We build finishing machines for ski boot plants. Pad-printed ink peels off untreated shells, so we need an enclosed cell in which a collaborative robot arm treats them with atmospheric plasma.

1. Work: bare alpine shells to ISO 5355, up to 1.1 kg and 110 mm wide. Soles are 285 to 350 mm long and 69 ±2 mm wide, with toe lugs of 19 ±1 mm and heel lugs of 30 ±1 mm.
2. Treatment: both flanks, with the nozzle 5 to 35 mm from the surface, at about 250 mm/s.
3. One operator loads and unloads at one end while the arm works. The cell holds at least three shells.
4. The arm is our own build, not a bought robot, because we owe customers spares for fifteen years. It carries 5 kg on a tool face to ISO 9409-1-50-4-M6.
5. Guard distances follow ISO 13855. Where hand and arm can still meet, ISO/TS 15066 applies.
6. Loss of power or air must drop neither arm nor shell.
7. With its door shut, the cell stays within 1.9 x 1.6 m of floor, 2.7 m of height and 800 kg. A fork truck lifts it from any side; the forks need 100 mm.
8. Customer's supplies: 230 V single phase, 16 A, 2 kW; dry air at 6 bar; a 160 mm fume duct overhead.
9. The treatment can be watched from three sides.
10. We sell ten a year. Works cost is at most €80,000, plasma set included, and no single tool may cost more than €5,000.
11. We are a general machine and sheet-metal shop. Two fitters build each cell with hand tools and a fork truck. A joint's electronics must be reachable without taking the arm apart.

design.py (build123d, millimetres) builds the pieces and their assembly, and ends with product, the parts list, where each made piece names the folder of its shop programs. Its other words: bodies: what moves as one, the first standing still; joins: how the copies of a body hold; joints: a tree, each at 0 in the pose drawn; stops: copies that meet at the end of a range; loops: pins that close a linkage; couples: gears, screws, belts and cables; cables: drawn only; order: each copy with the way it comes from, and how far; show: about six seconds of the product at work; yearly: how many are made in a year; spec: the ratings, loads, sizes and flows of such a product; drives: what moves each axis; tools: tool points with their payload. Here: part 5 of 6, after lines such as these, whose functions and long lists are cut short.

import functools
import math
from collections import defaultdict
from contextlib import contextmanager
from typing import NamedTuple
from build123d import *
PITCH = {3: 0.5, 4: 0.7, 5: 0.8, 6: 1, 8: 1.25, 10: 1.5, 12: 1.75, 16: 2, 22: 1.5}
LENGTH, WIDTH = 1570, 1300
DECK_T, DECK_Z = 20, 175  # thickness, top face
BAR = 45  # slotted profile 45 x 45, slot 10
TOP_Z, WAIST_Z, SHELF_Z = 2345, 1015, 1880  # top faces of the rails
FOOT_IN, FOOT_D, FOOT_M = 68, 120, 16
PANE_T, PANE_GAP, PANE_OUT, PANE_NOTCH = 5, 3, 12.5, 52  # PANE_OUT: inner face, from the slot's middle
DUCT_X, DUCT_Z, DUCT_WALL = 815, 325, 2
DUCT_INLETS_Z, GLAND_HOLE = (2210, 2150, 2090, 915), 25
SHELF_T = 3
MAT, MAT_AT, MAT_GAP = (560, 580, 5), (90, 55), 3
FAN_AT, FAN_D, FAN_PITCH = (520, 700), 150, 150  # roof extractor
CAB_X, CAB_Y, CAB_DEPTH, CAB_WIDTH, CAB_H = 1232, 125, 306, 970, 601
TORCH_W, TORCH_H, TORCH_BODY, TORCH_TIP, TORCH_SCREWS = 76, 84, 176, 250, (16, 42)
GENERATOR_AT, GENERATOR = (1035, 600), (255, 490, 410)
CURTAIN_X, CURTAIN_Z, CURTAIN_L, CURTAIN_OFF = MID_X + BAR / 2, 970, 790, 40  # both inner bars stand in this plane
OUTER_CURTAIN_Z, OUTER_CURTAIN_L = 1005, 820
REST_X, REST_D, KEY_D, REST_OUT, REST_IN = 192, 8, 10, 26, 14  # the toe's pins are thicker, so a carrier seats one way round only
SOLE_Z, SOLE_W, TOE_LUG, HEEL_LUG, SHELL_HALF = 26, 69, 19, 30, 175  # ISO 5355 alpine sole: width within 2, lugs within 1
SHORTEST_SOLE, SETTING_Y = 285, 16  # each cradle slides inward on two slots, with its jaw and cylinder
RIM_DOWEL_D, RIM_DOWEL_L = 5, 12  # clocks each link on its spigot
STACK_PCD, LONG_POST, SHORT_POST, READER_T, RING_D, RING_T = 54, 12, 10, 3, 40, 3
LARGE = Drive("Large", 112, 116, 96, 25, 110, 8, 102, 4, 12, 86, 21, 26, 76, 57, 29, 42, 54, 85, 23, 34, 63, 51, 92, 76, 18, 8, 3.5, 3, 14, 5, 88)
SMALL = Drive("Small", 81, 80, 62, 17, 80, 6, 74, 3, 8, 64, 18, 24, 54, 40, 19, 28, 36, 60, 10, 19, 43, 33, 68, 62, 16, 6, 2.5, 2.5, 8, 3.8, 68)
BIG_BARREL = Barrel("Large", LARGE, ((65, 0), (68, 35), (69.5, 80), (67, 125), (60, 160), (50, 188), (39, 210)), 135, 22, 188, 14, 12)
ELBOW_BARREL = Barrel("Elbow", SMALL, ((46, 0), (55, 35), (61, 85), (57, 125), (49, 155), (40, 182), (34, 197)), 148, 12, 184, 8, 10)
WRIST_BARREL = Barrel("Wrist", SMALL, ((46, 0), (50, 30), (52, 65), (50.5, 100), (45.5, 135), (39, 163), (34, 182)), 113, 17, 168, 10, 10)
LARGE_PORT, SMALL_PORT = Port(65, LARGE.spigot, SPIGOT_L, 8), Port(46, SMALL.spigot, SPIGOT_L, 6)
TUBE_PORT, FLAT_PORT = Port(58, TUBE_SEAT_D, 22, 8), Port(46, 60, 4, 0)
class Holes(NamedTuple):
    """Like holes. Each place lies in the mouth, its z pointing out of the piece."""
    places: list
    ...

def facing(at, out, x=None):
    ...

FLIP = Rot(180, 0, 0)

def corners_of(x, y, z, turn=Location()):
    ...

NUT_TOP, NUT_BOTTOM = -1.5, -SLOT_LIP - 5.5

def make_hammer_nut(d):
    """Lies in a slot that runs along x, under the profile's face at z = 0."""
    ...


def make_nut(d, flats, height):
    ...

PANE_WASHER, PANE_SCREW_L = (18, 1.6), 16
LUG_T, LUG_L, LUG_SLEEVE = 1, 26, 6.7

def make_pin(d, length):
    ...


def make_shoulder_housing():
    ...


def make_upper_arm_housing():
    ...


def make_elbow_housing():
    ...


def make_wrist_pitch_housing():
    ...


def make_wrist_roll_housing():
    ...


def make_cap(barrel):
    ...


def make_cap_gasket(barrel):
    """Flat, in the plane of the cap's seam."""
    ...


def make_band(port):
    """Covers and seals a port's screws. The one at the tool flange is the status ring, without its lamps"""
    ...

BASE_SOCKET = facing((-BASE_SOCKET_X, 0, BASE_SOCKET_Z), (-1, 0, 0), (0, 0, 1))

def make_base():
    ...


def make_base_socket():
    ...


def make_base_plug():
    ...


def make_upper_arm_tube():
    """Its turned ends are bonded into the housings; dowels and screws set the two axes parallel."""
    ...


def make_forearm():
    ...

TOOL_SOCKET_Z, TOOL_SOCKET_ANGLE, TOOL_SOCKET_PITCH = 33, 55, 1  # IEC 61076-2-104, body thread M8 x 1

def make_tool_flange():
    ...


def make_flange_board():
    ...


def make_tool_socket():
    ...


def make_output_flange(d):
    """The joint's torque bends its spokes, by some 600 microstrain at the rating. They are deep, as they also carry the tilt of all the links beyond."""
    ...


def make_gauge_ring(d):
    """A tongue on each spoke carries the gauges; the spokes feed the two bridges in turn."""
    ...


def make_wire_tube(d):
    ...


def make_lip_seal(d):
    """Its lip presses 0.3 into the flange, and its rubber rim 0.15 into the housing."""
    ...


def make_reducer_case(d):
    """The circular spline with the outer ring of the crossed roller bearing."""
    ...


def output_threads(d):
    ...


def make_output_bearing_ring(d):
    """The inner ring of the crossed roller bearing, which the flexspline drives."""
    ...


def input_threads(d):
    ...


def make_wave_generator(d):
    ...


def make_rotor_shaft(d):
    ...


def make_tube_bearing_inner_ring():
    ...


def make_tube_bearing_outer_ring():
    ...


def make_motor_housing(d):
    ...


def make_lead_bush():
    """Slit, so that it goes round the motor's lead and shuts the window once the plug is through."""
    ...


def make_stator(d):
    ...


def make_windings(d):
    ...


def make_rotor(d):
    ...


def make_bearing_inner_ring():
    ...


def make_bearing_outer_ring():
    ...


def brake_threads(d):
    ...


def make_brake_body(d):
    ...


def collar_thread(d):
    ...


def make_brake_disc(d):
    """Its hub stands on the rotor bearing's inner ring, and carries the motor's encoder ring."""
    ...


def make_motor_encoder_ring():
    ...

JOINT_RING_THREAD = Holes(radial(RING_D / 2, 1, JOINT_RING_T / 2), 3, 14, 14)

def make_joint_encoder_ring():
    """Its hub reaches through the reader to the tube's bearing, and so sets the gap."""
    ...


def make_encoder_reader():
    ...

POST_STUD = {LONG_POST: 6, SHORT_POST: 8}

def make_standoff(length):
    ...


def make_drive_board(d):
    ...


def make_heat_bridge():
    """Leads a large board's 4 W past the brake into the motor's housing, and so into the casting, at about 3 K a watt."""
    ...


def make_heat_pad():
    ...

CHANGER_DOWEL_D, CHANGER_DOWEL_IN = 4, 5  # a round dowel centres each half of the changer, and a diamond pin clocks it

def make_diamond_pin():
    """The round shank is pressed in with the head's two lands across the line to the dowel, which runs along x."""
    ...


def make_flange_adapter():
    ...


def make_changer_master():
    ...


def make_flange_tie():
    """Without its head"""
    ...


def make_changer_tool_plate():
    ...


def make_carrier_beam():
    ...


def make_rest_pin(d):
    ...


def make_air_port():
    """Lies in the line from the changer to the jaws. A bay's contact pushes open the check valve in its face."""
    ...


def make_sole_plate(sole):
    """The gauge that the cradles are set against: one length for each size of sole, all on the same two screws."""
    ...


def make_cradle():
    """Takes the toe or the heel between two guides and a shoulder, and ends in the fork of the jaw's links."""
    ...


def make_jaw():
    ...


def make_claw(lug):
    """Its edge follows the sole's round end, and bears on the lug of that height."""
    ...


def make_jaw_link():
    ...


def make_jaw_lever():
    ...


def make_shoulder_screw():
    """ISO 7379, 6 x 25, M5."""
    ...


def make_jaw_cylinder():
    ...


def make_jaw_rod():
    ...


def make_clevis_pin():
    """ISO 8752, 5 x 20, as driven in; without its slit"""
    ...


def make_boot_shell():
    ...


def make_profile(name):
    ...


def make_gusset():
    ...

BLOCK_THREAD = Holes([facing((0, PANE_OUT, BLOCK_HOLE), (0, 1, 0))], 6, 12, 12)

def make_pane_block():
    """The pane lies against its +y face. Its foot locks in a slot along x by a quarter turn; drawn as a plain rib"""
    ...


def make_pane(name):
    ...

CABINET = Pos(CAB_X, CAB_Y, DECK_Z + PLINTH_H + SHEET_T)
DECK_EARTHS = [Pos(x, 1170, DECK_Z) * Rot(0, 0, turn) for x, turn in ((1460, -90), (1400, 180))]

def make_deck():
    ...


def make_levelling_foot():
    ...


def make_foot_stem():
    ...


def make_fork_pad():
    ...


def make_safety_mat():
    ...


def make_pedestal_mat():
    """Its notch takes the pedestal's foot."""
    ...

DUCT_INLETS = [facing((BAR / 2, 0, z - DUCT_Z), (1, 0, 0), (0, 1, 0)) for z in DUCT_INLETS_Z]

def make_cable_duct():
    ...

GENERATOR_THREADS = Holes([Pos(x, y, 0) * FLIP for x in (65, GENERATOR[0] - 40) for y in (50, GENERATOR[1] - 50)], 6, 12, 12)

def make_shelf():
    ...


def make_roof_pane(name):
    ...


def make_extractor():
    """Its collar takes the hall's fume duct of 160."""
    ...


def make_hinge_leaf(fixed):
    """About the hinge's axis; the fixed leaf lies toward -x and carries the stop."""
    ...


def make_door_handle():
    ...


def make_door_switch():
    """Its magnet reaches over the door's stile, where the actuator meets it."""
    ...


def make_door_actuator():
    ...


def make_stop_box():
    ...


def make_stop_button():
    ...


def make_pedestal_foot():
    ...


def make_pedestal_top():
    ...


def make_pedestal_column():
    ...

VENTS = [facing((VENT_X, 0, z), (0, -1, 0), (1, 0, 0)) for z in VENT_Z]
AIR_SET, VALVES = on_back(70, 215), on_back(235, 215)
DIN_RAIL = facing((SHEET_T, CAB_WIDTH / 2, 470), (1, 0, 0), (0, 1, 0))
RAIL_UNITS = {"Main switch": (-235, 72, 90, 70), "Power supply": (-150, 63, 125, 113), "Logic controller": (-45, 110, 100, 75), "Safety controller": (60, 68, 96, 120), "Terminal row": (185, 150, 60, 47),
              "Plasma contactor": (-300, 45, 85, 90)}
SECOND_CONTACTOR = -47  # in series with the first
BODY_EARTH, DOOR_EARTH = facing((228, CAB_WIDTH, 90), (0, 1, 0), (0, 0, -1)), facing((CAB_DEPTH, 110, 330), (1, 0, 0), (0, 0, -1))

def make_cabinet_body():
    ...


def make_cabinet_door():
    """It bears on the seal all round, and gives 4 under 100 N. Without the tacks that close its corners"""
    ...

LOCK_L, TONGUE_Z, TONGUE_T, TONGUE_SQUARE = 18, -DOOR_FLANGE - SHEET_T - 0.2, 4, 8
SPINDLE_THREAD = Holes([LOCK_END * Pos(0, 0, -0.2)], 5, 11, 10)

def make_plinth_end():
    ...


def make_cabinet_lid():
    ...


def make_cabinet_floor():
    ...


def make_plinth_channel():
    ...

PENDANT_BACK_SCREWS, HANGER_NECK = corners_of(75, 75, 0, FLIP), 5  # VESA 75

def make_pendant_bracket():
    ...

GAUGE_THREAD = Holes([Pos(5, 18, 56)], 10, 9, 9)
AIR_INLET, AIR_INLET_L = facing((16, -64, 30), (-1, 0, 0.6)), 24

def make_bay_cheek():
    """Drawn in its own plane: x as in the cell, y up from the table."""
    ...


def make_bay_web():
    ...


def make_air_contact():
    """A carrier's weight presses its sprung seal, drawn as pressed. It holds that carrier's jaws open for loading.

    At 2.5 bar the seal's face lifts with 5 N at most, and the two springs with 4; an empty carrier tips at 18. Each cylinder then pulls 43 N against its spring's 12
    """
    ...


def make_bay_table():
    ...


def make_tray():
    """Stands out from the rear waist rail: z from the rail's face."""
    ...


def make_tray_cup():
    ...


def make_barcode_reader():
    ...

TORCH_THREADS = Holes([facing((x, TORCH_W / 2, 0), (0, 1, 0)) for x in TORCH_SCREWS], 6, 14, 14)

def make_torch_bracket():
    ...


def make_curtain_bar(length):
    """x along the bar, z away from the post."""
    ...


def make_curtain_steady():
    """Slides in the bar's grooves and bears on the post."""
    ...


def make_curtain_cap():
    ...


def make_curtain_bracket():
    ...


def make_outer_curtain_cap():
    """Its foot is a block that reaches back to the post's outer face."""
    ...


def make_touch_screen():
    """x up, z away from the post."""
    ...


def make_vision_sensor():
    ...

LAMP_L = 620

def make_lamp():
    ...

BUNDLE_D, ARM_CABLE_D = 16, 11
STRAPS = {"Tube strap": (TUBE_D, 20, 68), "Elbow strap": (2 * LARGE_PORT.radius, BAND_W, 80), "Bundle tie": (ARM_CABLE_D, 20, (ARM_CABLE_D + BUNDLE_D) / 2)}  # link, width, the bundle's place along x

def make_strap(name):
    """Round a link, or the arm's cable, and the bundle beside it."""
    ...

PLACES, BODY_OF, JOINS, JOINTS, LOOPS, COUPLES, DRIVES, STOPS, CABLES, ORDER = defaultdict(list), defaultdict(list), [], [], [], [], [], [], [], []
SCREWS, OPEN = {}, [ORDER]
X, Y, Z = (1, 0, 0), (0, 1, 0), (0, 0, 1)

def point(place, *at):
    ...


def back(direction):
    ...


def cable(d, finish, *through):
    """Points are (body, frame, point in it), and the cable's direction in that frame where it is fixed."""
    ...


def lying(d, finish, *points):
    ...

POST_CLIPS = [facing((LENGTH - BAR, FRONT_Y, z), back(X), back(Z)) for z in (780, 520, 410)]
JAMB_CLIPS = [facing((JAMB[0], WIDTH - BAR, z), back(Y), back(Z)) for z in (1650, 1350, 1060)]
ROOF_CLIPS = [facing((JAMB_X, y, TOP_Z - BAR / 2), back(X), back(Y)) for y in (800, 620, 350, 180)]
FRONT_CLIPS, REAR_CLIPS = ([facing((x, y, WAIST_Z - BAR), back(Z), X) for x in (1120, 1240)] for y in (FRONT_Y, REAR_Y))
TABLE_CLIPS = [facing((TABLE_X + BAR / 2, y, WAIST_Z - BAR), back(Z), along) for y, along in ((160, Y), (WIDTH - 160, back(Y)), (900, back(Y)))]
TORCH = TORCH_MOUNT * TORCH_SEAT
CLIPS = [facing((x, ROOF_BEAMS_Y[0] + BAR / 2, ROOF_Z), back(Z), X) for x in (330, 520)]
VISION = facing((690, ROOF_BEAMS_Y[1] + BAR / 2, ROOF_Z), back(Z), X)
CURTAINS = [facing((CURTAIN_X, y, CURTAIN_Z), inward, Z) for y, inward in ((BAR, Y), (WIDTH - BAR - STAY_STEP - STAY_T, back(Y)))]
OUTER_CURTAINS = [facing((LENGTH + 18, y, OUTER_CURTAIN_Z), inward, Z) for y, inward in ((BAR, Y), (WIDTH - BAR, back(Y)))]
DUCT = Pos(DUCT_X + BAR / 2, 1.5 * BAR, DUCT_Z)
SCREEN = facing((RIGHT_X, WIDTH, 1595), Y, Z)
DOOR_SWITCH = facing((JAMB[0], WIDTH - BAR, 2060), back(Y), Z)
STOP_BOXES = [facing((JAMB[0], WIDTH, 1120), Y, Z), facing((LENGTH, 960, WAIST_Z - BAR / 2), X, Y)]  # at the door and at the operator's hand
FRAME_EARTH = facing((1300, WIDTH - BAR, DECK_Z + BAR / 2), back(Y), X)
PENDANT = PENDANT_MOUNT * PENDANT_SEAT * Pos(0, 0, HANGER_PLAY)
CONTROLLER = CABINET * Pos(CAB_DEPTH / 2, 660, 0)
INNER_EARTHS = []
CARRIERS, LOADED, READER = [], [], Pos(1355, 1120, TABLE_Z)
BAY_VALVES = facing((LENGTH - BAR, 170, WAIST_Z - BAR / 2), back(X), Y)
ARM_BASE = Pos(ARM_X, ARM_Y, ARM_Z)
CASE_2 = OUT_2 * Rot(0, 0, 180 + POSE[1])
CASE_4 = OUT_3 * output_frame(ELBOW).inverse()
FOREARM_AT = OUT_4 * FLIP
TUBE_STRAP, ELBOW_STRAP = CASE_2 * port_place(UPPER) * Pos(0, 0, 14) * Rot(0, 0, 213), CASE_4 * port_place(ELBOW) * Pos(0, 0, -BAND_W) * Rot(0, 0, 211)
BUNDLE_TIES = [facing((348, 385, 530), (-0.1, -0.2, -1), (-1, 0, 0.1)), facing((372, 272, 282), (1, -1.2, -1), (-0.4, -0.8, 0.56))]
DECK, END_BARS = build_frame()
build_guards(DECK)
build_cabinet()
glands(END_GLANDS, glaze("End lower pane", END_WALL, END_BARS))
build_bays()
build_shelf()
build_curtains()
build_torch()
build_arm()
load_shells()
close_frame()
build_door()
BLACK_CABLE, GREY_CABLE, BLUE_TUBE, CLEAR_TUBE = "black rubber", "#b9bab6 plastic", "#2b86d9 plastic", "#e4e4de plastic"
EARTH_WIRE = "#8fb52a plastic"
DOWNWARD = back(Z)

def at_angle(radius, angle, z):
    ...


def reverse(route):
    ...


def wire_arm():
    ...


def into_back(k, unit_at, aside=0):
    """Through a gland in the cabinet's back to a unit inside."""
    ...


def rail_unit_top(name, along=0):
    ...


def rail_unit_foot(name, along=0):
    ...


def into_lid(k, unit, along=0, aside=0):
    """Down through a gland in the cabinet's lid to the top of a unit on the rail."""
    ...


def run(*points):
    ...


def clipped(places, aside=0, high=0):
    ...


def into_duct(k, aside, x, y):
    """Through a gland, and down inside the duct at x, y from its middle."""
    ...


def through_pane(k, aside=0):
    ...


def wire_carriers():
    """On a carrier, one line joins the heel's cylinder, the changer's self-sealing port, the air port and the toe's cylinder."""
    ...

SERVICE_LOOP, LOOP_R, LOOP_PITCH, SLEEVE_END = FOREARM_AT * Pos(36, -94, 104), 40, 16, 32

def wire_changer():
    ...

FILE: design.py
def wire_cell():
    controller = CONTROLLER.position + Vector(0, -225, 0)
    floor = DECK_Z + MAT[2] + 7

    def to_controller(k, x, z):
        return into_back(k, [tuple(controller + Vector(x - 20, -60, z - 10))]) + [("cell", Location(), tuple(controller + Vector(x, 0, z)), Y)]

    # The arm's cable, the pendant's, and the bundle that is strapped along the arm
    in_tube_strap, in_elbow_strap, in_tie = ((out, 0, width / 2) for _, width, out in STRAPS.values())
    upper_tie, lower_tie = (("cell", tie, (0, *in_tie[1:]), Z) for tie in BUNDLE_TIES)
    cable(ARM_CABLE_D, BLACK_CABLE, ("cell", ARM_BASE * BASE_SOCKET, (0, 0, 50), Z), *run((362, 405, 690)), upper_tie, *run((340, 335, 360)), lower_tie, *run((500, 235, 235), (680, 300, floor + 4), (900, 420, floor), (1060, 450, floor + 25)), *to_controller(1, 50, 130))
    cable(7, BLACK_CABLE, ("cell", PENDANT, (70, 132, 14), Y), *run((1075, 1075, 470), (1010, 1090, 330), (1040, 1060, floor + 30), (1130, 960, floor + 6), (1060, 850, floor + 14), (960, 900, 300), (1000, 960, 400), (1075, 850, 330), (1120, 680, floor + 6), (1110, 540, floor + 30)), *to_controller(2, -20, 60))
    along_tube = [("upper arm", CASE_2, (10, -84, 150)), ("upper arm", CASE_2, (80, -52, 142)), ("upper arm", TUBE_STRAP, in_tube_strap, Z),
                  *(("upper arm", CASE_2, p) for p in ((249, -46, 127), (322, -76, 84), (370, -72, 32)))]
    over_elbow = [("elbow", ELBOW_STRAP, in_elbow_strap, DOWNWARD), *(("elbow", CASE_4, p) for p in ((44, -54, 142), (9, -71, 118), (-29, -66, 56)))]
    round_forearm = [("forearm", FOREARM_AT, p) for p in ((-52, 32, 17), (-30, 46, 63), (14, 55, 82), (77, 44, 96), (123, 20, 98), (122, -30, 100))]
    round_forearm.append(("forearm", SERVICE_LOOP, (SLEEVE_END, LOOP_R, 0), back(X)))
    sleeve = facing((1120, 420, 436), (-1, 0, -0.3), Y)
    for k, y in enumerate((-30, -10, 10, 30)):
        cable(4, BLUE_TUBE, ("cell", CABINET * VALVES, (12 - 16 * k, y, 52), Z), ("cell", sleeve, at_angle(3, 90 * k, 0), Z))
    cable(5, BLACK_CABLE, ("cell", CABINET * VALVES, (-20, 42, 15), Y), *run((1195, 436, 462)), ("cell", sleeve, (5, 0, 0), Z))
    cable(BUNDLE_D, BLACK_CABLE, ("cell", sleeve, (0, 0, 0), Z), *run((1050, 410, 412), (875, 330, 335), (650, 225, 262), (492, 212, 256)), ("cell", BUNDLE_TIES[1], in_tie, DOWNWARD), *run((320, 328, 372)),
          ("cell", BUNDLE_TIES[0], in_tie, DOWNWARD), *run((345, 370, 700)), *along_tube, *over_elbow, *round_forearm)
    wire_changer()

    # Torch conduit: high voltage, motor and air
    generator = Pos(*GENERATOR_AT, SHELF_Z + SHELF_T)
    cable(28, "#1c1e22 plastic", ("cell", TORCH, (-TORCH_BODY / 2 - 36, 0, 12), back(X)), *run((135, 962, 2005), (65, 1025, 2125), (62, 925, 2235), (105, 740, 2275), (190, 560, 2278)),
          *(("cell", clip, (-16, 0, 22), X) for clip in CLIPS), *run((700, 492, 2255), (860, 450, 2270), (985, 390, 2190), (1070, 380, 2040), (1095, 470, 1995)), ("cell", generator, (60, -46, 115), Y))

    # Air at 6 bar: supply, air set, valves, and up the duct to the torch's regulator; from the air set also up the front post to the bays' valves.
    cable(8, CLEAR_TUBE, ("cell", CABINET * AIR_SET * AIR_INLET, (0, 0, AIR_INLET_L), Z), *run((1162, 112, 410), (1172, 90, 320), (1230, 80, 240), (1400, 85, 186), (1500, 88, 181), (1570, 90, 181), (1640, 90, 150)))
    lying(8, CLEAR_TUBE, point(CABINET * AIR_SET, 10, 42, 20), point(CABINET * VALVES, 10, -42, 20))
    up_duct = [("cell", DUCT * DUCT_INLETS[3], (0, 0, z), DOWNWARD) for z in (26, -10)] + [("cell", DUCT, (-2, 13, DUCT_INLETS_Z[3] - DUCT_Z + 45), Z)]
    cable(8, CLEAR_TUBE, ("cell", CABINET * VALVES, (60, 0, 15), X), *run((1200, 330, 640), (1100, 150, 770), (970, 85, 890)), *up_duct, *reverse(into_duct(1, 3, -2, 13)[:3]), *run((1010, 150, 2170), (1130, 420, 2215)), ("cell", generator, (130, -46, 335), Y))

    def down_post(x, aside):
        bows = [[("cell", Location(), (1508, 48 + aside, z), DOWNWARD)] for z in (860, 595)]
        return [("cell", BAY_VALVES, (-42, x, 11), back(X)), *bows[0], *clipped(POST_CLIPS[:1], aside), *bows[1], *clipped(POST_CLIPS[1:], aside), *run((1492, 56 + aside, 310), (1445, 59 + aside, 240), (1360, 60 + aside, 204), (1220, 62 + aside, 204))]

    cable(6, CLEAR_TUBE, *down_post(55, 3.2), *run((1160, 110, 290), (1195, 150, 410)), ("cell", CABINET * AIR_SET, (-24, -24, 30), X))
    cable(5, GREY_CABLE, *down_post(30, -3.2), *run((1135, 100, 250), (1150, 190, 300)), *into_back(6, [(1290, 330, 450), (1270, 520, 620)], 4.6), rail_unit_foot("Logic controller", -40))

    # Mains. The generator's supply comes through both contactors, and its control lead starts and stops the jet; both run in the duct.
    cable(9, BLACK_CABLE, *run((1640, 130, 120), (1590, 110, 181), (1450, 108, 181), (1260, 100, 186), (1170, 160, 200), (1140, 270, 270)), *into_back(0, [(1300, 345, 420), (1285, 375, 600)]), rail_unit_foot("Main switch"))

    def duct_to_cabinet(y):
        return run((870, y + 10, floor + 45), (960, y + 50, floor), (1090, y + 130, floor + 15))

    cable(9, GREY_CABLE, ("cell", generator, (215, -24, 260), back(Y)), *run((1215, 400, 2125), (1060, 170, 2095)), *into_duct(2, 0, -2, 0), *duct_to_cabinet(100), *into_back(5, [(1295, 268, 440)], 2.6), rail_unit_foot("Plasma contactor", SECOND_CONTACTOR))
    cable(5, GREY_CABLE, ("cell", generator, (215, -24, 330), back(Y)), *run((1205, 400, 2195), (1040, 150, 2152)), *into_duct(1, -4, -2, -10), *duct_to_cabinet(88), *into_back(5, [(1300, 320, 420), (1278, 530, 610)], -4.6), rail_unit_foot("Logic controller", -28))
    first, second = (rail_unit_top("Plasma contactor", along) for along in (0, SECOND_CONTACTOR))
    cable(7, GREY_CABLE, ("cell", Location(), tuple(first), Z), ("cell", Location(), tuple((first + second) / 2 + Vector(0, 0, 24)), back(Y)), ("cell", Location(), tuple(second), DOWNWARD))

    # Protective earth: terminal row to the cabinet and its door, cabinet to deck, deck to frame
    def lug(place, body="cell"):
        return body, place, (LUG_L, 0, LUG_SLEEVE / 2), X

    cable(4, EARTH_WIRE, lug(INNER_EARTHS[0]), *run((1400, 1060, 600), (1290, 857, 655)), rail_unit_foot("Terminal row", 62))
    cable(4, EARTH_WIRE, lug(INNER_EARTHS[1], "cabinet door"), *run((1490, 200, 680), (1420, 230, 640), (1400, 500, 630), (1300, 810, 655)), rail_unit_foot("Terminal row", 48))
    cable(4, EARTH_WIRE, lug(CABINET * BODY_EARTH), *run((1460, 1106, 230)), *reverse([lug(DECK_EARTHS[0])]))
    cable(4, EARTH_WIRE, lug(DECK_EARTHS[1]), *run((1345, 1195, 180), (1365, 1235, 188)), *reverse([lug(FRAME_EARTH)]))

    # Guards and small loads
    for vent, via, along in zip(VENTS, ((1300, 250, 520), (1330, 260, 650)), (-18, -6)):
        cable(4, GREY_CABLE, ("cell", CABINET * vent, (-50, -50, -40), DOWNWARD), *run(via), rail_unit_foot("Power supply", along))

    def tail(place, x=0):
        return "cell", place, (x, 0, CURTAIN_OFF), back(X)

    # Under the bays every lead keeps to the rails, behind the room that the wrist docks in
    cable(5, BLACK_CABLE, tail(CURTAINS[0]), *run((985, 80, 925), (1060, 50, 935)), *clipped(FRONT_CLIPS), *run((1300, 70, 940)), *clipped(TABLE_CLIPS[:1]), *run((1345, 270, 950)), *into_lid(0, "Safety controller", -26))
    along_rear = [[*clipped(REAR_CLIPS, aside), *run((1300 + aside, 1230, 940)), *clipped(TABLE_CLIPS[1:2], aside), *run((1345 + aside, 1060, 950))] for aside in (-3, 3)]
    cable(5, BLACK_CABLE, tail(CURTAINS[1]), *run((985, 1205, 925), (1065, 1240, 930)), *along_rear[0], *into_lid(7, "Safety controller", 26, -3.5))
    cable(5, BLACK_CABLE, ("cell", DOOR_SWITCH, (-42, 30, 22), back(X)), *run((1015, 1205, 1950), (1008, 1195, 1880), (1015, 1200, 1800)), *clipped(JAMB_CLIPS), *run((1062, 1240, 965)), *along_rear[1], *into_lid(7, "Safety controller", 31, 3.5))
    cable(5, BLACK_CABLE, tail(OUTER_CURTAINS[0]), *run((1594, 120, 950), (1600, 260, 925)), *through_pane(2, 3.5), *run((1420, 390, 945)), *into_lid(1, "Safety controller", -16))
    cable(5, BLACK_CABLE, tail(OUTER_CURTAINS[1]), *run((1600, 1180, 955), (1610, 1010, 935)), *through_pane(1, -3.5), *run((1420, 850, 945)), *into_lid(5, "Safety controller", 16))
    cable(5, BLACK_CABLE, ("cell", STOP_BOXES[1], (-34, 0, 30), back(X)), *run((1602, 895, 965), (1598, 915, 930)), *through_pane(1, 3.5), *run((1420, 760, 945)), *into_lid(4, "Safety controller", 6))
    cable(5, BLACK_CABLE, ("cell", STOP_BOXES[0], (-34, 0, 30), back(X)), *run((1060, 1335, 1040), (1200, 1325, 990), (1500, 1322, 960), (1595, 1280, 935), (1600, 1160, 922)), *through_pane(0, -3.5), *run((1420, 960, 945)), *into_lid(6, "Safety controller", 21, 3.5))
    cable(6, BLACK_CABLE, ("cell", SCREEN, (-145, 76, 40), back(X)), *run((1630, 1320, 1200), (1630, 1230, 980), (1615, 1140, 932)), *through_pane(0, 3.5), *run((1430, 945, 952)), *into_lid(6, "Logic controller", 30, -3.5))
    cable(5, BLACK_CABLE, ("cell", READER, (-52, 0, 12), back(X)), *run((1275, 1095, 1015), (1285, 1010, 958)), *clipped(TABLE_CLIPS[2:]), *run((1340, 680, 950)), *into_lid(3, "Logic controller", 10))
    cable(5, GREY_CABLE, *run((LENGTH - 40, WIDTH / 2 - LAMP_L / 2, SHELF_Z - BAR - 20), (1532, 200, 1822), (1545, 110, 1790), (1550, 100, 1500), (1550, 100, 1100), (1562, 125, 1045), (1590, 190, 1000), (1600, 280, 938)), *through_pane(2, -3.5), *run((1420, 480, 945)),
          *into_lid(2, "Power supply", 20))
    for start, first_clip, aside, x, unit in (([("cell", VISION, (15, 0, 15), X), *run((830, 905, 2282), (985, 860, 2300))], 0, -3, -13, "Logic controller"),
                                              ([("cell", Pos(*FAN_AT, TOP_Z + PANE_T), (0, 0, 4), DOWNWARD), *run((580, 700, 2315), (960, 690, 2318))], 1, 3, -13, "Power supply")):
        under_beam = run((1012 + aside, 540, 2296), (1012 + aside, 470, 2284), (1012 + aside, 410, 2292))
        cable(5, BLACK_CABLE, *start, *clipped(ROOF_CLIPS[first_clip:2], aside), *under_beam, *clipped(ROOF_CLIPS[2:], aside), *run((985, 115 + aside, 2262)), *into_duct(0, aside, x, 2 * aside), *duct_to_cabinet(68 + aside),
              *into_back(6, [(1282 + aside, 290, 440), (1266, 440 if aside > 0 else 510, 625)], aside - 1.6 - aside / 5), rail_unit_foot(unit, 10 if aside > 0 else -16))
    for k, mat in enumerate(PLACES["Safety mat"]):
        start = mat * Pos(MAT[0] / 2 - 12, -60, MAT[2])
        cable(4, BLACK_CABLE, ("cell", start, (0, 0, 0), (1, 0, 0.3)) if k == 0 else ("cell", start, (0, 0, 0), Z), *run(*([(900, 760, floor - 3)] if k == 0 else []), (1130, (640, 700, 400)[k], floor + 40)),
              *into_back(3 + k // 2, [(1290, 470 + 12 * k, 440), (1270, 560 + 12 * k, 610)], (3, -3, 0)[k]), rail_unit_foot("Safety controller", 12 * k - 12))
    seam = Pos(MAT_AT[0] + 20, MAT_AT[1] + MAT[1], DECK_Z + MAT[2])  # the pedestal's mat is in series with the one behind it
    cable(4, BLACK_CABLE, ("cell", seam, (0, -20, 0), Z), ("cell", seam, (0, 0, 20), Y), ("cell", seam, (0, 20, 0), DOWNWARD))
    for d, start, end in ((7, "Main switch", "Power supply"), (5, "Power supply", "Terminal row"), (5, "Logic controller", "Terminal row"), (5, "Safety controller", "Terminal row")):
        a, b = (Vector(point(CABINET * DIN_RAIL, RAIL_UNITS[n][0] + (len(start) - 14) * 6, 0, 4 + RAIL_UNITS[n][3])) for n in (start, end))
        cable(d, GREY_CABLE, ("cell", Location(), tuple(a), X), ("cell", Location(), (CAB_X + 165 + len(start) * 2, (a.Y + b.Y) / 2, a.Z + len(start))), ("cell", Location(), tuple(b), back(X)))
    for d, start, along, high in ((7, "Main switch", 0, -15), (5, "Safety controller", 0, 5), (5, "Safety controller", SECOND_CONTACTOR, 20)):  # line; coils and mirror contacts
        a, b = (Vector(point(CABINET * DIN_RAIL, RAIL_UNITS[n][0] + x, high, 4 + RAIL_UNITS[n][3])) for n, x in ((start, -22), ("Plasma contactor", along)))
        cable(d, GREY_CABLE, ("cell", Location(), tuple(a), X), ("cell", Location(), (a.X + 55, (a.Y + b.Y) / 2, a.Z)), ("cell", Location(), tuple(b), back(X)))
    for d, unit, y in ((9, "Main switch", -180), (6, "Safety controller", -80), (6, "Terminal row", 30)):
        x, _, h, depth = RAIL_UNITS[unit]
        cable(d, GREY_CABLE, ("cell", CABINET * DIN_RAIL, (x + 26, -h / 2, 0.5 * depth), back(Y)), ("cell", CONTROLLER, (20, y, 265), DOWNWARD))
    cable(5, GREY_CABLE, ("cell", CABINET * VALVES, (-70, 25, 15), back(X)), *run((1185, 400, 365), (1160, 470, 330)), *into_back(4, [(1290, 520, 480), (1265, 560, 620)], 4.5), rail_unit_foot("Logic controller"))


wire_arm()
wire_carriers()
wire_cell()


# ======== Materials and finishes ========

STEEL, SHEET, ALLOY, EXTRUDED, CAST = "mild steel S235", "steel DC01", "aluminium 6061-T6", "aluminium 6063-T6", "aluminium A356"
WHITE, BLACK, CABINET_GREY, PLINTH_GREY = "#e8e9e6 paint", "black paint", "#dcdedb paint", "#3c3934 paint"
BLUE, BLUE_RUBBER, SILVER, ANODISED, YELLOW, RED = "#283346 paint", "#283346 plastic", "#d2d3d4 paint", "aluminium", "#e8b810 plastic", "#c8202a plastic"


def made(folder, material, finish):
    return {"folder": folder, "material": material, "finish": finish}


def bought(name, material, finish, grams, holes=None, stud=None, fine=0, **more):
    threads = [{"male": False, "d": holes.d, "pitch": holes.pitch, "from": point(p), "to": point(p, 0, 0, -holes.thread)} for p in holes.places] if holes else []
    if stud:
        threads.append({"male": True, "d": stud[0], "pitch": fine or PITCH[stud[0]], "from": [0, 0, stud[1]], "to": [0, 0, stud[2]]})
    return {"bought": name, "material": material, "finish": finish, "grams": grams, **({"threads": threads} if threads else {}), **more}


PIECES = {
    "Deck": made("deck", STEEL, WHITE),
    "Corner post": made("corner_post", EXTRUDED, ANODISED),
    "Door jamb": made("door_jamb", EXTRUDED, ANODISED),
    "Middle post": made("middle_post", EXTRUDED, ANODISED),
    "Long rail": made("long_rail", EXTRUDED, ANODISED),
    "Cross rail": made("cross_rail", EXTRUDED, ANODISED),
    "Chamber rail": made("chamber_rail", EXTRUDED, ANODISED),
    "Bay rail": made("bay_rail", EXTRUDED, ANODISED),
    "Rear rail": made("rear_rail", EXTRUDED, ANODISED),
    "Door stile": made("door_stile", EXTRUDED, ANODISED),
    "Door rail": made("door_rail", EXTRUDED, ANODISED),
    "Shelf side rail": made("shelf_side_rail", EXTRUDED, ANODISED),
    "Shelf cross rail": made("shelf_cross_rail", EXTRUDED, ANODISED),
    "Roof beam": made("roof_beam", EXTRUDED, ANODISED),
    "Torch post": made("torch_post", EXTRUDED, ANODISED),
    "Front upper pane": made("front_upper_pane", "PC", "clear"),
    "Front lower pane": made("front_lower_pane", "PC", "clear"),
    "Bay upper pane": made("bay_upper_pane", "PC", "clear"),
    "Bay lower pane": made("bay_lower_pane", "PC", "clear"),
    "Side upper pane": made("side_upper_pane", "PC", "clear"),
    "Side lower pane": made("side_lower_pane", "PC", "clear"),
    "Door upper pane": made("door_upper_pane", "PC", "clear"),
    "Door lower pane": made("door_lower_pane", "PC", "clear"),
    "Rear upper pane": made("rear_upper_pane", "PC", "clear"),
    "Rear lower pane": made("rear_lower_pane", "PC", "clear"),
    "End pane": made("end_pane", "PC", "clear"),
    "End lower pane": made("end_lower_pane", "PC", "clear"),
    "Chamber roof": made("chamber_roof", "PC", "clear"),
    "Bay roof": made("bay_roof", "PC", "clear"),
    "Fork pad": made("fork_pad", "rubber NBR", "black rubber"),
    "Cable duct": made("cable_duct", EXTRUDED, "#dcdcda paint"),
    "Shelf": made("shelf", STEEL, BLACK),
    "Pedestal foot": made("pedestal_foot", STEEL, WHITE),
    "Pedestal column": made("pedestal_column", STEEL, WHITE),
    "Pedestal top": made("pedestal_top", STEEL, WHITE),
    "Cabinet body": made("cabinet_body", SHEET, CABINET_GREY),
    "Cabinet door": made("cabinet_door", SHEET, CABINET_GREY),
    "Cabinet lid": made("cabinet_lid", SHEET, CABINET_GREY),
    "Cabinet floor": made("cabinet_floor", SHEET, CABINET_GREY),
    "Plinth end": made("plinth_end", SHEET, PLINTH_GREY),
    "Plinth channel": made("plinth_channel", STEEL, PLINTH_GREY),
    "Pendant bracket": made("pendant_bracket", STEEL, "#1c2826 paint"),
    "Torch bracket": made("torch_bracket", "structural steel S355", BLACK),
    "Curtain bracket": made("curtain_bracket", STEEL, BLACK),
    "Bay table": made("bay_table", ALLOY, ANODISED),
    "Bay cheek": made("bay_cheek", ALLOY, ANODISED),
    "Bay web": made("bay_web", ALLOY, ANODISED),
    "Carrier beam": made("carrier_beam", ALLOY, ANODISED),
    "Rest pin": made("rest_pin", "stainless steel 303", "steel"),
    "Key pin": made("key_pin", "stainless steel 303", "steel"),
    "Sole plate": made("sole_plate", ALLOY, ANODISED),
    "Short sole plate": made("short_sole_plate", ALLOY, ANODISED),
    "Cradle": made("cradle", ALLOY, ANODISED),
    "Jaw": made("jaw", ALLOY, ANODISED),
    "Claw": made("claw", ALLOY, ANODISED),
    "Heel claw": made("heel_claw", ALLOY, ANODISED),
    "Jaw link": made("jaw_link", ALLOY, ANODISED),
    "Jaw lever": made("jaw_lever", ALLOY, ANODISED),
    "Flange adapter": made("flange_adapter", ALLOY, ANODISED),
    "Tool flange": made("tool_flange", ALLOY, ANODISED),
    "Tool tray": made("tool_tray", "PA12", "black plastic"),
    "Tray cup": made("tray_cup", "PA12", "#6fb2e0 plastic"),
    "Base": made("base", CAST, SILVER),
    "Shoulder housing": made("shoulder_housing", CAST, BLUE),
    "Upper arm housing": made("upper_arm_housing", CAST, BLUE),
    "Elbow housing": made("elbow_housing", CAST, BLUE),
    "Wrist pitch housing": made("wrist_pitch_housing", CAST, BLUE),
    "Wrist roll housing": made("wrist_roll_housing", CAST, BLUE),
    "Forearm": made("forearm", CAST, BLUE),
    "Upper arm tube": made("upper_arm_tube", ALLOY, SILVER),
    "Large cap": made("large_cap", "PA12", BLUE),
    "Large cap gasket": made("large_cap_gasket", "foam", "black rubber"),
    "Elbow cap": made("elbow_cap", "PA12", BLUE),
    "Elbow cap gasket": made("elbow_cap_gasket", "foam", "black rubber"),
    "Wrist cap": made("wrist_cap", "PA12", BLUE),
    "Wrist cap gasket": made("wrist_cap_gasket", "foam", "black rubber"),
    "Large band": made("large_band", "silicone", BLUE_RUBBER),
    "Base band": made("large_band", "silicone", "#d2d3d4 plastic"),
    "Tube collar": made("tube_collar", "silicone", BLUE_RUBBER),
    "Small band": made("small_band", "silicone", BLUE_RUBBER),
    "Light ring": made("small_band", "silicone", "white plastic"),
    "Drive board": made("drive_board", "FR4", "green"),
    "Flange board": made("flange_board", "FR4", "green"),
    "Large output flange": made("large_output_flange", "aluminium 7075-T6", ANODISED),
    "Large motor housing": made("large_motor_housing", ALLOY, ANODISED),
    "Large rotor shaft": made("large_rotor_shaft", "alloy steel 42CrMo4", "steel"),
    "Large wire tube": made("large_wire_tube", "stainless steel 304", "steel"),
    "Large reducer": bought("strain wave reducer, light high-torque hollow unit 25 with crossed roller bearing, 100 to 1, 87 N m, bore 29", "alloy steel", "grey steel", 1060),
    "Large output bearing": bought("strain wave reducer, light high-torque hollow unit 25 with crossed roller bearing, 100 to 1, 87 N m, bore 29", "bearing steel", "bright steel", 390, output_threads(LARGE)),
    "Large wave generator": bought("strain wave reducer, light high-torque hollow unit 25 with crossed roller bearing, 100 to 1, 87 N m, bore 29", "alloy steel", "bright steel", 190, input_threads(LARGE)),
    "Large stator": bought("frameless torque motor 85 x 23, bore 51, 2.3 N m, wound for 3000 rpm at 48 V, 19 A, with thermistor", "laminated silicon steel", "steel", 340),
    "Large windings": bought("frameless torque motor 85 x 23, bore 51, 2.3 N m, wound for 3000 rpm at 48 V, 19 A, with thermistor", "copper, potted", "copper", 155),
    "Large motor rotor": bought("frameless torque motor 85 x 23, bore 51, 2.3 N m, wound for 3000 rpm at 48 V, 19 A, with thermistor", "steel ring with neodymium magnets", "nickel", 190),
    "Large brake": bought("slim spring-applied hollow brake 2.5 N m, 48 V 8 W, bore 25", "steel", "zinc steel", 340, brake_threads(LARGE)),
    "Large brake disc": bought("slim spring-applied hollow brake 2.5 N m, 48 V 8 W, bore 25", "steel", "steel", 60, collar_thread(LARGE)),
    "Large lip seal": bought("lip seal 104 x 112 x 5", "rubber NBR", "black rubber", 5),
    "Large gauge ring": bought("strain gauge bridges on a flex ring 94, two channels, 3.3 V", "polyimide", "#c8882a plastic", 1.2),
    "Small output flange": made("small_output_flange", "aluminium 7075-T6", ANODISED),
    "Small motor housing": made("small_motor_housing", ALLOY, ANODISED),
    "Small rotor shaft": made("small_rotor_shaft", "alloy steel 42CrMo4", "steel"),
    "Small wire tube": made("small_wire_tube", "stainless steel 304", "steel"),
    "Small reducer": bought("strain wave reducer, light high-torque hollow unit 17 with crossed roller bearing, 100 to 1, 31 N m, bore 19", "alloy steel", "grey steel", 500),
    "Small output bearing": bought("strain wave reducer, light high-torque hollow unit 17 with crossed roller bearing, 100 to 1, 31 N m, bore 19", "bearing steel", "bright steel", 190, output_threads(SMALL)),
    "Small wave generator": bought("strain wave reducer, light high-torque hollow unit 17 with crossed roller bearing, 100 to 1, 31 N m, bore 19", "alloy steel", "bright steel", 100, input_threads(SMALL)),
    "Small stator": bought("frameless torque motor 60 x 10, bore 33, 0.5 N m, 4000 rpm at 48 V, 5.5 A, with thermistor", "laminated silicon steel", "steel", 68),
    "Small windings": bought("frameless torque motor 60 x 10, bore 33, 0.5 N m, 4000 rpm at 48 V, 5.5 A, with thermistor", "copper, potted", "copper", 70),
    "Small motor rotor": bought("frameless torque motor 60 x 10, bore 33, 0.5 N m, 4000 rpm at 48 V, 5.5 A, with thermistor", "steel ring with neodymium magnets", "nickel", 54),
    "Small brake": bought("slim spring-applied hollow brake 0.7 N m, 48 V 6 W, bore 25", "steel", "zinc steel", 210, brake_threads(SMALL)),
    "Small brake disc": bought("slim spring-applied hollow brake 0.7 N m, 48 V 6 W, bore 25", "steel", "steel", 55, collar_thread(SMALL)),
    "Small lip seal": bought("lip seal 73 x 81 x 5", "rubber NBR", "black rubber", 5),
    "Small gauge ring": bought("strain gauge bridges on a flex ring 60, two channels, 3.3 V", "polyimide", "#c8882a plastic", 0.6),
    "Rotor bearing inner ring": {"bought": "BEARING 6805"},
    "Rotor bearing outer ring": {"bought": "BEARING 6805"},
    "Tube bearing inner ring": bought("deep groove ball bearing 6702-ZZ, 15 x 21 x 4", "bearing steel", "bright steel", 1.5),
    "Tube bearing outer ring": bought("deep groove ball bearing 6702-ZZ, 15 x 21 x 4", "bearing steel", "bright steel", 1.9),
    "Lead bush": made("lead_bush", "rubber NBR", "black rubber"),
    "Large drive board": made("large_drive_board", "FR4", "green"),
    "Heat bridge": made("heat_bridge", ALLOY, ANODISED),
    "Heat pad": bought("thermal gap pad 11 x 40 x 2, soft, insulating, 3 W/mK", "silicone", "#8a9bb0 plastic", 2.5),
    "Motor encoder ring": bought("magnetic encoder ring 40, bore 25, 17 bit", "stainless steel", "black plastic", 16),
    "Joint encoder ring": bought("magnetic encoder ring 40 on a hub, bore 15, absolute 20 bit", "stainless steel", "black plastic", 36, JOINT_RING_THREAD),
    "Encoder reader": bought("two-sided magnetic encoder reader 40, 5 V", "FR4", "green", 12),

    "Long standoff": bought("hexagon standoff M3 x 12, male and female", "brass", "brass", 2, Holes([Pos(0, 0, LONG_POST)], 3, 6.5, 6.5), stud=(3, 0, -POST_STUD[LONG_POST])),
    "Short standoff": bought("hexagon standoff M3 x 10, male and female", "brass", "brass", 2, Holes([Pos(0, 0, SHORT_POST)], 3, 6.5, 6.5), stud=(3, 0, -POST_STUD[SHORT_POST])),
    "Base socket": bought("circular connector M20 with plug, 48 V 16 A, logic supply, earth and bus", "zinc", "nickel", 45),
    "Base plug": bought("circular connector M20 with plug, 48 V 16 A, logic supply, earth and bus", "zinc", "nickel", 80),
    "Tool socket": bought("sensor socket M8 x 1, 8 pins, 24 V", "brass", "nickel", 6, stud=(8, 0, -11), fine=TOOL_SOCKET_PITCH),
    "Base dowel": {"bought": "ISO2338 6x16"},
    "Tool dowel": {"bought": "ISO2338 6x12"},
    "Rim dowel": {"bought": "ISO2338 5x12"},
    "Changer dowel": {"bought": "ISO2338 4x10"},
    "Changer diamond pin": bought("diamond locating pin 4 x 10, hardened and ground, press-in shank m6", "alloy steel", "bright steel", 0.8),
    "Clevis pin": bought("slotted spring pin ISO 8752 5 x 20, heavy duty", "spring steel", "blackened steel", 2),
    "Pivot screw": bought("shoulder screw ISO 7379 6 x 25, M5", "alloy steel", "blackened steel", 9, stud=(5, -25, -34.5)),
    "Jaw cylinder": bought("block-mounted air cylinder 16 x 20 with clevis, extended by a 12 N spring, pulls 85 N at 6 bar", "aluminium", "steel", 80),
    "Jaw cylinder rod": bought("block-mounted air cylinder 16 x 20 with clevis, extended by a 12 N spring, pulls 85 N at 6 bar", "stainless steel", "bright steel", 28),
    "Air port": bought("air docking port M5 with check valve, opened by 1 N, and two push-in fittings 4", "brass", "nickel", 14, stud=(5, 0, -8)),
    "Air contact": bought("air docking nozzle M5 with a seal of 5 on a spring of 3 N, and push-in fitting 4", "brass", "nickel", 22, stud=(5, 0, -6)),
    "Coupled tool plate": bought("pneumatic tool changer 50 with ball lock, 6 air ports, lock sensor and signal module, 8 kg", "aluminium", "#6b675c paint", 100),
    "Changer master": bought("pneumatic tool changer 50 with ball lock, 6 air ports, lock sensor and signal module, 8 kg", "aluminium", "#8d8672 paint", 270),
    "Changer tool plate": bought("pneumatic tool changer 50, tool plate with signal module", "aluminium", "#6b675c paint", 100),
    "Boot shell": bought("ski boot shell, sole 350, ISO 5355", "TPU", "#1d1e22 plastic", 1050, prop=True),
    "Levelling foot": bought("levelling foot 120, M16 x 135 of class 8.8, 15 kN", "PA6-GF30", "black plastic", 260),
    "Foot stem": bought("levelling foot 120, M16 x 135 of class 8.8, 15 kN", "steel", "zinc steel", 220, stud=(FOOT_M, 40, DECK_Z - 1)),
    "Lock nut M16": {"bought": "ISO4035 M16"},
    "Gusset": bought("die-cast gusset 45 x 45 for slot 10", "aluminium", "#9c9ea0 paint", 62),
    "Hammer nut M6": bought("T-slot hammer nut with centring nose, slot 10, M6", "steel", "zinc steel", 6, Holes([Pos(0, 0, NUT_TOP)], 6, 8, NUT_TOP - NUT_BOTTOM)),
    "Hammer nut M8": bought("T-slot hammer nut with centring nose, slot 10, M8", "steel", "zinc steel", 6, Holes([Pos(0, 0, NUT_TOP)], 8, 8, NUT_TOP - NUT_BOTTOM)),
    "Pane block": bought("clip-in pane block for slot 10, M6", "zinc", "#b4b6b8 paint", 30, BLOCK_THREAD),
    "Hinge fixed leaf": bought("stop hinge for profile 45, 110 degrees", "zinc", "black paint", 140),
    "Hinge door leaf": bought("stop hinge for profile 45, 110 degrees", "zinc", "black paint", 110),
    "Door handle": bought("bow handle 120", "PA6-GF30", "black plastic", 55),
    "Door switch": bought("magnetic safety interlock 24 V, two channels, 60 N", "PBT", "black plastic", 230),
    "Door actuator": bought("coded actuator with armature plate for a magnetic safety interlock, 60 N", "steel", "black plastic", 190),
    "Stop box": bought("emergency stop station, two channels, 24 V", "PC", YELLOW, 130),
    "Stop button": bought("emergency stop station, two channels, 24 V", "PC", RED, 20),
    "Safety mat": bought("pressure-sensitive safety mat 560 x 580, 24 V", "rubber NBR", "#38383a plastic", 2200),
    "Pedestal mat": bought("pressure-sensitive safety mat 560 x 580 with a notch of 209 x 201 in one side, 24 V", "rubber NBR", "#38383a plastic", 1900),
    "Inner light curtain": bought("safety light curtain 720, type 4, 24 V 4 W", "aluminium", YELLOW, 920),
    "Inner curtain cap": bought("safety light curtain 720, type 4, 24 V 4 W", "PA6-GF30", "black plastic", 50),
    "Curtain steady": bought("safety light curtain 720, type 4, 24 V 4 W", "PA6-GF30", "black plastic", 30),
    "Outer light curtain": bought("safety light curtain 750, type 4, 24 V 4 W", "aluminium", YELLOW, 960),
    "Outer curtain cap": bought("safety light curtain 750, type 4, 24 V 4 W", "PA6-GF30", "black plastic", 50),
    "Extractor": bought("extractor fan 150 with finger guards and speed signal, 24 V 20 W", "PBT", "black plastic", 650, Holes(corners_of(FAN_PITCH, FAN_PITCH, 0, FLIP), 6, 12, 12)),
    "Lamp": bought("LED bar 620, 24 V 10 W", "PC", "white plastic", 300),
    "Touch screen": bought("touch panel 12 inch on its arm, 24 V 15 W", "aluminium", "#34363c plastic", 2600),
    "Vision sensor": bought("vision distance sensor on its bracket, 24 V 5 W", "aluminium", YELLOW, 280),
    "Barcode reader": bought("cordless barcode reader in its cradle, 5 V", "ABS", "black plastic", 450),
    "Tube strap": bought("hook-and-loop cable tie 20 x 400", "fabric", "black rubber", 8),
    "Elbow strap": bought("hook-and-loop cable tie 14 x 500", "fabric", "black rubber", 8),
    "Bundle tie": bought("hook-and-loop cable tie 20 x 150", "fabric", "black rubber", 3),
    "Flange tie": bought("cable tie 4.8 x 370, natural", "PA6", "#e4e4de plastic", 2, flexible=True),
    "Conduit clip": bought("conduit clip 28", "PA6", "black plastic", 10),
    "Cable clip": bought("clip-in cable tie mount for slot 10, with its tie", "PA6", "black plastic", 3),
    "Plasma generator": bought("atmospheric plasma generator 230 V 1000 W", "steel", "#19191c paint", 24000, GENERATOR_THREADS),
    "Generator plug": bought("atmospheric plasma generator 230 V 1000 W", "PA6", "#e6ddc4 plastic", 120),
    "Torch air regulator": bought("atmospheric plasma generator 230 V 1000 W", "aluminium", "#c8cacc paint", 350),
    "Plasma torch": bought("rotary plasma torch, 40 l/min of air", "aluminium", "#26272d paint", 2000, TORCH_THREADS),
    "Torch nozzle": bought("rotary plasma torch, 40 l/min of air", "stainless steel", "bright steel", 190),
    "Filter vent": bought("clip-in filter fan 155, 24 V 4 W", "ABS", "#c9cbc8 plastic", 420),
    "Cable gland": bought("clip-in cable gland 25 with strain relief", "PA6", "black plastic", 18),
    "DIN rail": bought("top hat rail EN 60715, 35 x 7.5 x 800", "steel", "zinc steel", 270),
    "Main switch": bought("main switch 230 V 16 A with guided door shaft, 30 mA earth leakage trip and breakers, clip-on", "PC", "#70757a plastic", 480),
    "Power supply": bought("power supply 230 V to 24 V 10 A, clip-on", "PC", "#70757a plastic", 1000),
    "Logic controller": bought("logic controller with network switch 24 V, clip-on", "PC", "#70757a plastic", 420),
    "Safety controller": bought("safety controller 24 V, two channels, clip-on", "PC", YELLOW, 380),
    "Terminal row": bought("row of 24 terminals with earth, clip-on", "PC", "#70757a plastic", 300),
    "Plasma contactor": bought("safety contactor 230 V 16 A with mirror contact, coil 24 V 4 W, clip-on", "PC", "#70757a plastic", 420),
    "Isolator shaft": bought("main switch 230 V 16 A with guided door shaft, 30 mA earth leakage trip and breakers, clip-on", "steel", "zinc steel", 75),
    "Isolator handle": bought("lockable door handle for a main switch, with funnel coupling, hole 22", "PA6-GF30", RED, 70),
    "Cabinet hinge fixed leaf": bought("corner hinge for enclosures with a stop at 100 degrees", "steel", CABINET_GREY, 60),
    "Cabinet hinge door leaf": bought("corner hinge for enclosures with a stop at 100 degrees", "steel", CABINET_GREY, 40),
    "Cabinet lock": bought("quarter-turn lock M22 with square key, stops and friction spring", "zinc", "black paint", 40, stud=(22, 0, -LOCK_L)),
    "Lock spindle": bought("quarter-turn lock M22 with square key, stops and friction spring", "zinc", "black paint", 28, SPINDLE_THREAD),
    "Lock tongue": bought("ramped tongue 35 for a quarter-turn lock, square 8", "steel", "zinc steel", 20),
    "Lock nut M22": bought("lock nut M22 x 1.5", "steel", "zinc steel", 14, Holes([Pos(0, 0, 6)], 22, 6, 6)),
    "Earth lug": bought("crimp ring terminal M6 with toothed ring, 4 mm2", "copper, tinned", "tin", 2),
    "Clinch stud": {"bought": "STUD M4x10"},
    "Rail stud": {"bought": "STUD M4x8"},
    "Door seal": bought("self-adhesive closed-cell EPDM sponge strip 8 x 4, cut to a frame", "foam", "black rubber", 15),
    "Clinch nut": {"bought": "CLINCH M5"},
    "Nut M4": {"bought": "ISO4032 M4"},
    "Nut M6": {"bought": "ISO4032 M6"},
    "Flange nut M5": bought("serrated flange nut M5, class 8, DIN 6923", "steel", "zinc steel", 1.8, Holes([Pos(0, 0, 5)], 5, 5, 5)),
    "Pane screw": bought("button screw M6 x 16 with captive washer 18", "steel", "zinc steel", 7, stud=(6, 0, PANE_WASHER[1] - PANE_SCREW_L)),
    "Hanger stud": bought("keyhole stud M4, head 10", "steel", "zinc steel", 2, stud=(4, 0, -8)),
    "Arm controller": bought("robot controller 230 V to 48 V, fused and held to 8 A at all times, with precharge and braking clamp, a second 48 V 1.5 A for the logic, safe stops 1 and 2, and safe speed and force limits", "steel", "#2c2f34 paint", 13000),
    "Air set": bought("filter regulator G1/4 with gauge and shut-off valve, 6 bar", "PA6-GF30", "#3a3f44 plastic", 520, GAUGE_THREAD),
    "Air gauge": bought("filter regulator G1/4 with gauge and shut-off valve, 6 bar", "ABS", "white plastic", 50, stud=(10, 0, -8)),
    "Valve island": bought("valve island, four 5/2 solenoid valves 24 V and four sensor inputs", "aluminium", "#585a5c paint", 800),
    "Bay valves": bought("valve block, four 3/2 solenoid valves 24 V 1 W, with a lockable inlet regulator set to 2.5 bar", "aluminium", "#585a5c paint", 540),
    "Teach pendant": bought("teach pendant 10 inch, 24 V, with stop button and enabling switch", "PC-ABS", "#2a2b35 plastic", 950, Holes(PENDANT_BACK_SCREWS, 4, 9, 9)),
    "Pendant enabling switch": bought("teach pendant 10 inch, 24 V, with stop button and enabling switch", "TPE", YELLOW, 20),
    "Pendant stop button": bought("teach pendant 10 inch, 24 V, with stop button and enabling switch", "PC", RED, 20),
    **{piece: {"bought": size} for piece, (*_, size) in SCREWS.items()}}


def copies(piece, shape):
    return [place * shape for place in PLACES[piece]]


if __name__ == "__main__":
    assembly = Compound(children=[
        *copies("Deck", make_deck()),  # Deck
        *copies("Corner post", make_profile("Corner post")),  # Corner post
        *copies("Door jamb", make_profile("Door jamb")),  # Door jamb
        *copies("Middle post", make_profile("Middle post")),  # Middle post
        *copies("Long rail", make_profile("Long rail")),  # Long rail
        *copies("Cross rail", make_profile("Cross rail")),  # Cross rail
        *copies("Chamber rail", make_profile("Chamber rail")),  # Chamber rail
        *copies("Bay rail", make_profile("Bay rail")),  # Bay rail
        *copies("Rear rail", make_profile("Rear rail")),  # Rear rail
        *copies("Door stile", make_profile("Door stile")),  # Door stile
        *copies("Door rail", make_profile("Door rail")),  # Door rail
        *copies("Shelf side rail", make_profile("Shelf side rail")),  # Shelf side rail
        *copies("Shelf cross rail", make_profile("Shelf cross rail")),  # Shelf cross rail
        *copies("Roof beam", make_profile("Roof beam")),  # Roof beam
        *copies("Torch post", make_profile("Torch post")),  # Torch post
        *copies("Front upper pane", make_pane("Front upper pane")),  # Front upper pane
        *copies("Front lower pane", make_pane("Front lower pane")),  # Front lower pane
        *copies("Bay upper pane", make_pane("Bay upper pane")),  # Bay upper pane
        *copies("Bay lower pane", make_pane("Bay lower pane")),  # Bay lower pane
        *copies("Side upper pane", make_pane("Side upper pane")),  # Side upper pane
        *copies("Side lower pane", make_pane("Side lower pane")),  # Side lower pane
        *copies("Door upper pane", make_pane("Door upper pane")),  # Door upper pane
        *copies("Door lower pane", make_pane("Door lower pane")),  # Door lower pane
        *copies("Rear upper pane", make_pane("Rear upper pane")),  # Rear upper pane
        *copies("Rear lower pane", make_pane("Rear lower pane")),  # Rear lower pane
        *copies("End pane", make_pane("End pane")),  # End pane
        *copies("End lower pane", make_pane("End lower pane")),  # End lower pane
        *copies("Chamber roof", make_roof_pane("Chamber roof")),  # Chamber roof
        *copies("Bay roof", make_roof_pane("Bay roof")),  # Bay roof
        *copies("Fork pad", make_fork_pad()),  # Fork pad
        *copies("Cable duct", make_cable_duct()),  # Cable duct
        *copies("Shelf", make_shelf()),  # Shelf
        *copies("Pedestal foot", make_pedestal_foot()),  # Pedestal foot
        *copies("Pedestal column", make_pedestal_column()),  # Pedestal column
        *copies("Pedestal top", make_pedestal_top()),  # Pedestal top
        *copies("Cabinet body", make_cabinet_body()),  # Cabinet body
        *copies("Cabinet door", make_cabinet_door()),  # Cabinet door
        *copies("Cabinet lid", make_cabinet_lid()),  # Cabinet lid
        *copies("Cabinet floor", make_cabinet_floor()),  # Cabinet floor
        *copies("Plinth end", make_plinth_end()),  # Plinth end
        *copies("Plinth channel", make_plinth_channel()),  # Plinth channel
        *copies("Pendant bracket", make_pendant_bracket()),  # Pendant bracket
        *copies("Torch bracket", make_torch_bracket()),  # Torch bracket
        *copies("Curtain bracket", make_curtain_bracket()),  # Curtain bracket
        *copies("Bay table", make_bay_table()),  # Bay table
        *copies("Bay cheek", make_bay_cheek()),  # Bay cheek
        *copies("Bay web", make_bay_web()),  # Bay web
        *copies("Carrier beam", make_carrier_beam()),  # Carrier beam
        *copies("Rest pin", make_rest_pin(REST_D)),  # Rest pin
        *copies("Key pin", make_rest_pin(KEY_D)),  # Key pin
        *copies("Sole plate", make_sole_plate(2 * SHELL_HALF)),  # Sole plate
        *copies("Short sole plate", make_sole_plate(SHORTEST_SOLE)),  # Short sole plate
        *copies("Cradle", make_cradle()),  # Cradle
        *copies("Jaw", make_jaw()),  # Jaw
        *copies("Claw", make_claw(TOE_LUG)),  # Claw
        *copies("Heel claw", make_claw(HEEL_LUG)),  # Heel claw
        *copies("Jaw link", make_jaw_link()),  # Jaw link
        *copies("Jaw lever", make_jaw_lever()),  # Jaw lever
        *copies("Flange adapter", make_flange_adapter()),  # Flange adapter
        *copies("Tool flange", make_tool_flange()),  # Tool flange
        *copies("Tool tray", make_tray()),  # Tool tray
        *copies("Tray cup", make_tray_cup()),  # Tray cup
        *copies("Base", make_base()),  # Base
        *copies("Shoulder housing", make_shoulder_housing()),  # Shoulder housing
        *copies("Upper arm housing", make_upper_arm_housing()),  # Upper arm housing
        *copies("Elbow housing", make_elbow_housing()),  # Elbow housing
        *copies("Wrist pitch housing", make_wrist_pitch_housing()),  # Wrist pitch housing
        *copies("Wrist roll housing", make_wrist_roll_housing()),  # Wrist roll housing
        *copies("Forearm", make_forearm()),  # Forearm
        *copies("Upper arm tube", make_upper_arm_tube()),  # Upper arm tube
        *copies("Large cap", make_cap(BIG_BARREL)),  # Large cap
        *copies("Large cap gasket", make_cap_gasket(BIG_BARREL)),  # Large cap gasket
        *copies("Elbow cap", make_cap(ELBOW_BARREL)),  # Elbow cap
        *copies("Elbow cap gasket", make_cap_gasket(ELBOW_BARREL)),  # Elbow cap gasket
        *copies("Wrist cap", make_cap(WRIST_BARREL)),  # Wrist cap
        *copies("Wrist cap gasket", make_cap_gasket(WRIST_BARREL)),  # Wrist cap gasket
        *copies("Large band", make_band(LARGE_PORT)),  # Large band
        *copies("Base band", make_band(LARGE_PORT)),  # Base band
        *copies("Tube collar", make_band(TUBE_PORT)),  # Tube collar
        *copies("Small band", make_band(SMALL_PORT)),  # Small band
        *copies("Light ring", make_band(SMALL_PORT)),  # Light ring
        *copies("Drive board", make_drive_board(SMALL)),  # Drive board
        *copies("Large drive board", make_drive_board(LARGE)),  # Large drive board
        *copies("Heat bridge", make_heat_bridge()),  # Heat bridge
        *copies("Heat pad", make_heat_pad()),  # Heat pad
        *copies("Flange board", make_flange_board()),  # Flange board
        *copies("Large output flange", make_output_flange(LARGE)),  # Large output flange
        *copies("Large motor housing", make_motor_housing(LARGE)),  # Large motor housing
        *copies("Large rotor shaft", make_rotor_shaft(LARGE)),  # Large rotor shaft
        *copies("Large wire tube", make_wire_tube(LARGE)),  # Large wire tube
        *copies("Large reducer", make_reducer_case(LARGE)),  # Large reducer
        *copies("Large output bearing", make_output_bearing_ring(LARGE)),  # Large output bearing
        *copies("Large wave generator", make_wave_generator(LARGE)),  # Large wave generator
        *copies("Large stator", make_stator(LARGE)),  # Large stator
        *copies("Large windings", make_windings(LARGE)),  # Large windings
        *copies("Large motor rotor", make_rotor(LARGE)),  # Large motor rotor
        *copies("Large brake", make_brake_body(LARGE)),  # Large brake
        *copies("Large brake disc", make_brake_disc(LARGE)),  # Large brake disc
        *copies("Large lip seal", make_lip_seal(LARGE)),  # Large lip seal
        *copies("Large gauge ring", make_gauge_ring(LARGE)),  # Large gauge ring
        *copies("Small output flange", make_output_flange(SMALL)),  # Small output flange
        *copies("Small motor housing", make_motor_housing(SMALL)),  # Small motor housing
        *copies("Small rotor shaft", make_rotor_shaft(SMALL)),  # Small rotor shaft
        *copies("Small wire tube", make_wire_tube(SMALL)),  # Small wire tube
        *copies("Small reducer", make_reducer_case(SMALL)),  # Small reducer
        *copies("Small output bearing", make_output_bearing_ring(SMALL)),  # Small output bearing
        *copies("Small wave generator", make_wave_generator(SMALL)),  # Small wave generator
        *copies("Small stator", make_stator(SMALL)),  # Small stator
        *copies("Small windings", make_windings(SMALL)),  # Small windings
        *copies("Small motor rotor", make_rotor(SMALL)),  # Small motor rotor
        *copies("Small brake", make_brake_body(SMALL)),  # Small brake
        *copies("Small brake disc", make_brake_disc(SMALL)),  # Small brake disc
        *copies("Small lip seal", make_lip_seal(SMALL)),  # Small lip seal
        *copies("Small gauge ring", make_gauge_ring(SMALL)),  # Small gauge ring
        *copies("Rotor bearing inner ring", make_bearing_inner_ring()),  # Rotor bearing inner ring
        *copies("Rotor bearing outer ring", make_bearing_outer_ring()),  # Rotor bearing outer ring
        *copies("Tube bearing inner ring", make_tube_bearing_inner_ring()),  # Tube bearing inner ring
        *copies("Tube bearing outer ring", make_tube_bearing_outer_ring()),  # Tube bearing outer ring
        *copies("Lead bush", make_lead_bush()),  # Lead bush
        *copies("Motor encoder ring", make_motor_encoder_ring()),  # Motor encoder ring
        *copies("Joint encoder ring", make_joint_encoder_ring()),  # Joint encoder ring
        *copies("Encoder reader", make_encoder_reader()),  # Encoder reader
        *copies("Long standoff", make_standoff(LONG_POST)),  # Long standoff
        *copies("Short standoff", make_standoff(SHORT_POST)),  # Short standoff
        *copies("Base socket", make_base_socket()),  # Base socket
        *copies("Base plug", make_base_plug()),  # Base plug
        *copies("Tool socket", make_tool_socket()),  # Tool socket
        *copies("Base dowel", make_pin(6, 16)),  # Base dowel
        *copies("Tool dowel", make_pin(6, 12)),  # Tool dowel
        *copies("Rim dowel", make_pin(RIM_DOWEL_D, RIM_DOWEL_L)),  # Rim dowel
        *copies("Changer dowel", make_pin(CHANGER_DOWEL_D, 2 * CHANGER_DOWEL_IN)),  # Changer dowel
        *copies("Changer diamond pin", make_diamond_pin()),  # Changer diamond pin
        *copies("Clevis pin", make_clevis_pin()),  # Clevis pin
        *copies("Pivot screw", make_shoulder_screw()),  # Pivot screw
        *copies("Jaw cylinder", make_jaw_cylinder()),  # Jaw cylinder
        *copies("Jaw cylinder rod", make_jaw_rod()),  # Jaw cylinder rod
        *copies("Air port", make_air_port()),  # Air port
        *copies("Air contact", make_air_contact()),  # Air contact
        *copies("Coupled tool plate", make_changer_tool_plate()),  # Coupled tool plate
        *copies("Changer master", make_changer_master()),  # Changer master
        *copies("Changer tool plate", make_changer_tool_plate()),  # Changer tool plate
        *copies("Boot shell", make_boot_shell()),  # Boot shell
        *copies("Levelling foot", make_levelling_foot()),  # Levelling foot
        *copies("Foot stem", make_foot_stem()),  # Foot stem
        *copies("Lock nut M16", make_nut(FOOT_M, 24, 8)),  # Lock nut M16
        *copies("Gusset", make_gusset()),  # Gusset
        *copies("Hammer nut M6", make_hammer_nut(6)),  # Hammer nut M6
        *copies("Hammer nut M8", make_hammer_nut(8)),  # Hammer nut M8
        *copies("Pane block", make_pane_block()),  # Pane block
        *copies("Hinge fixed leaf", make_hinge_leaf(True)),  # Hinge fixed leaf
        *copies("Hinge door leaf", make_hinge_leaf(False)),  # Hinge door leaf
        *copies("Door handle", make_door_handle()),  # Door handle
        *copies("Door switch", make_door_switch()),  # Door switch
        *copies("Door actuator", make_door_actuator()),  # Door actuator
        *copies("Stop box", make_stop_box()),  # Stop box
        *copies("Stop button", make_stop_button()),  # Stop button
        *copies("Safety mat", make_safety_mat()),  # Safety mat
        *copies("Pedestal mat", make_pedestal_mat()),  # Pedestal mat
        *copies("Inner light curtain", make_curtain_bar(CURTAIN_L)),  # Inner light curtain
        *copies("Inner curtain cap", make_curtain_cap()),  # Inner curtain cap
        *copies("Curtain steady", make_curtain_steady()),  # Curtain steady
        *copies("Outer light curtain", make_curtain_bar(OUTER_CURTAIN_L)),  # Outer light curtain
        *copies("Outer curtain cap", make_outer_curtain_cap()),  # Outer curtain cap
        *copies("Extractor", make_extractor()),  # Extractor
        *copies("Lamp", make_lamp()),  # Lamp
        *copies("Touch screen", make_touch_screen()),  # Touch screen
        *copies("Vision sensor", make_vision_sensor()),  # Vision sensor
        *copies("Barcode reader", make_barcode_reader()),  # Barcode reader
        *copies("Tube strap", make_strap("Tube strap")),  # Tube strap
        *copies("Elbow strap", make_strap("Elbow strap")),  # Elbow strap
        *copies("Bundle tie", make_strap("Bundle tie")),  # Bundle tie
        *copies("Flange tie", make_flange_tie()),  # Flange tie
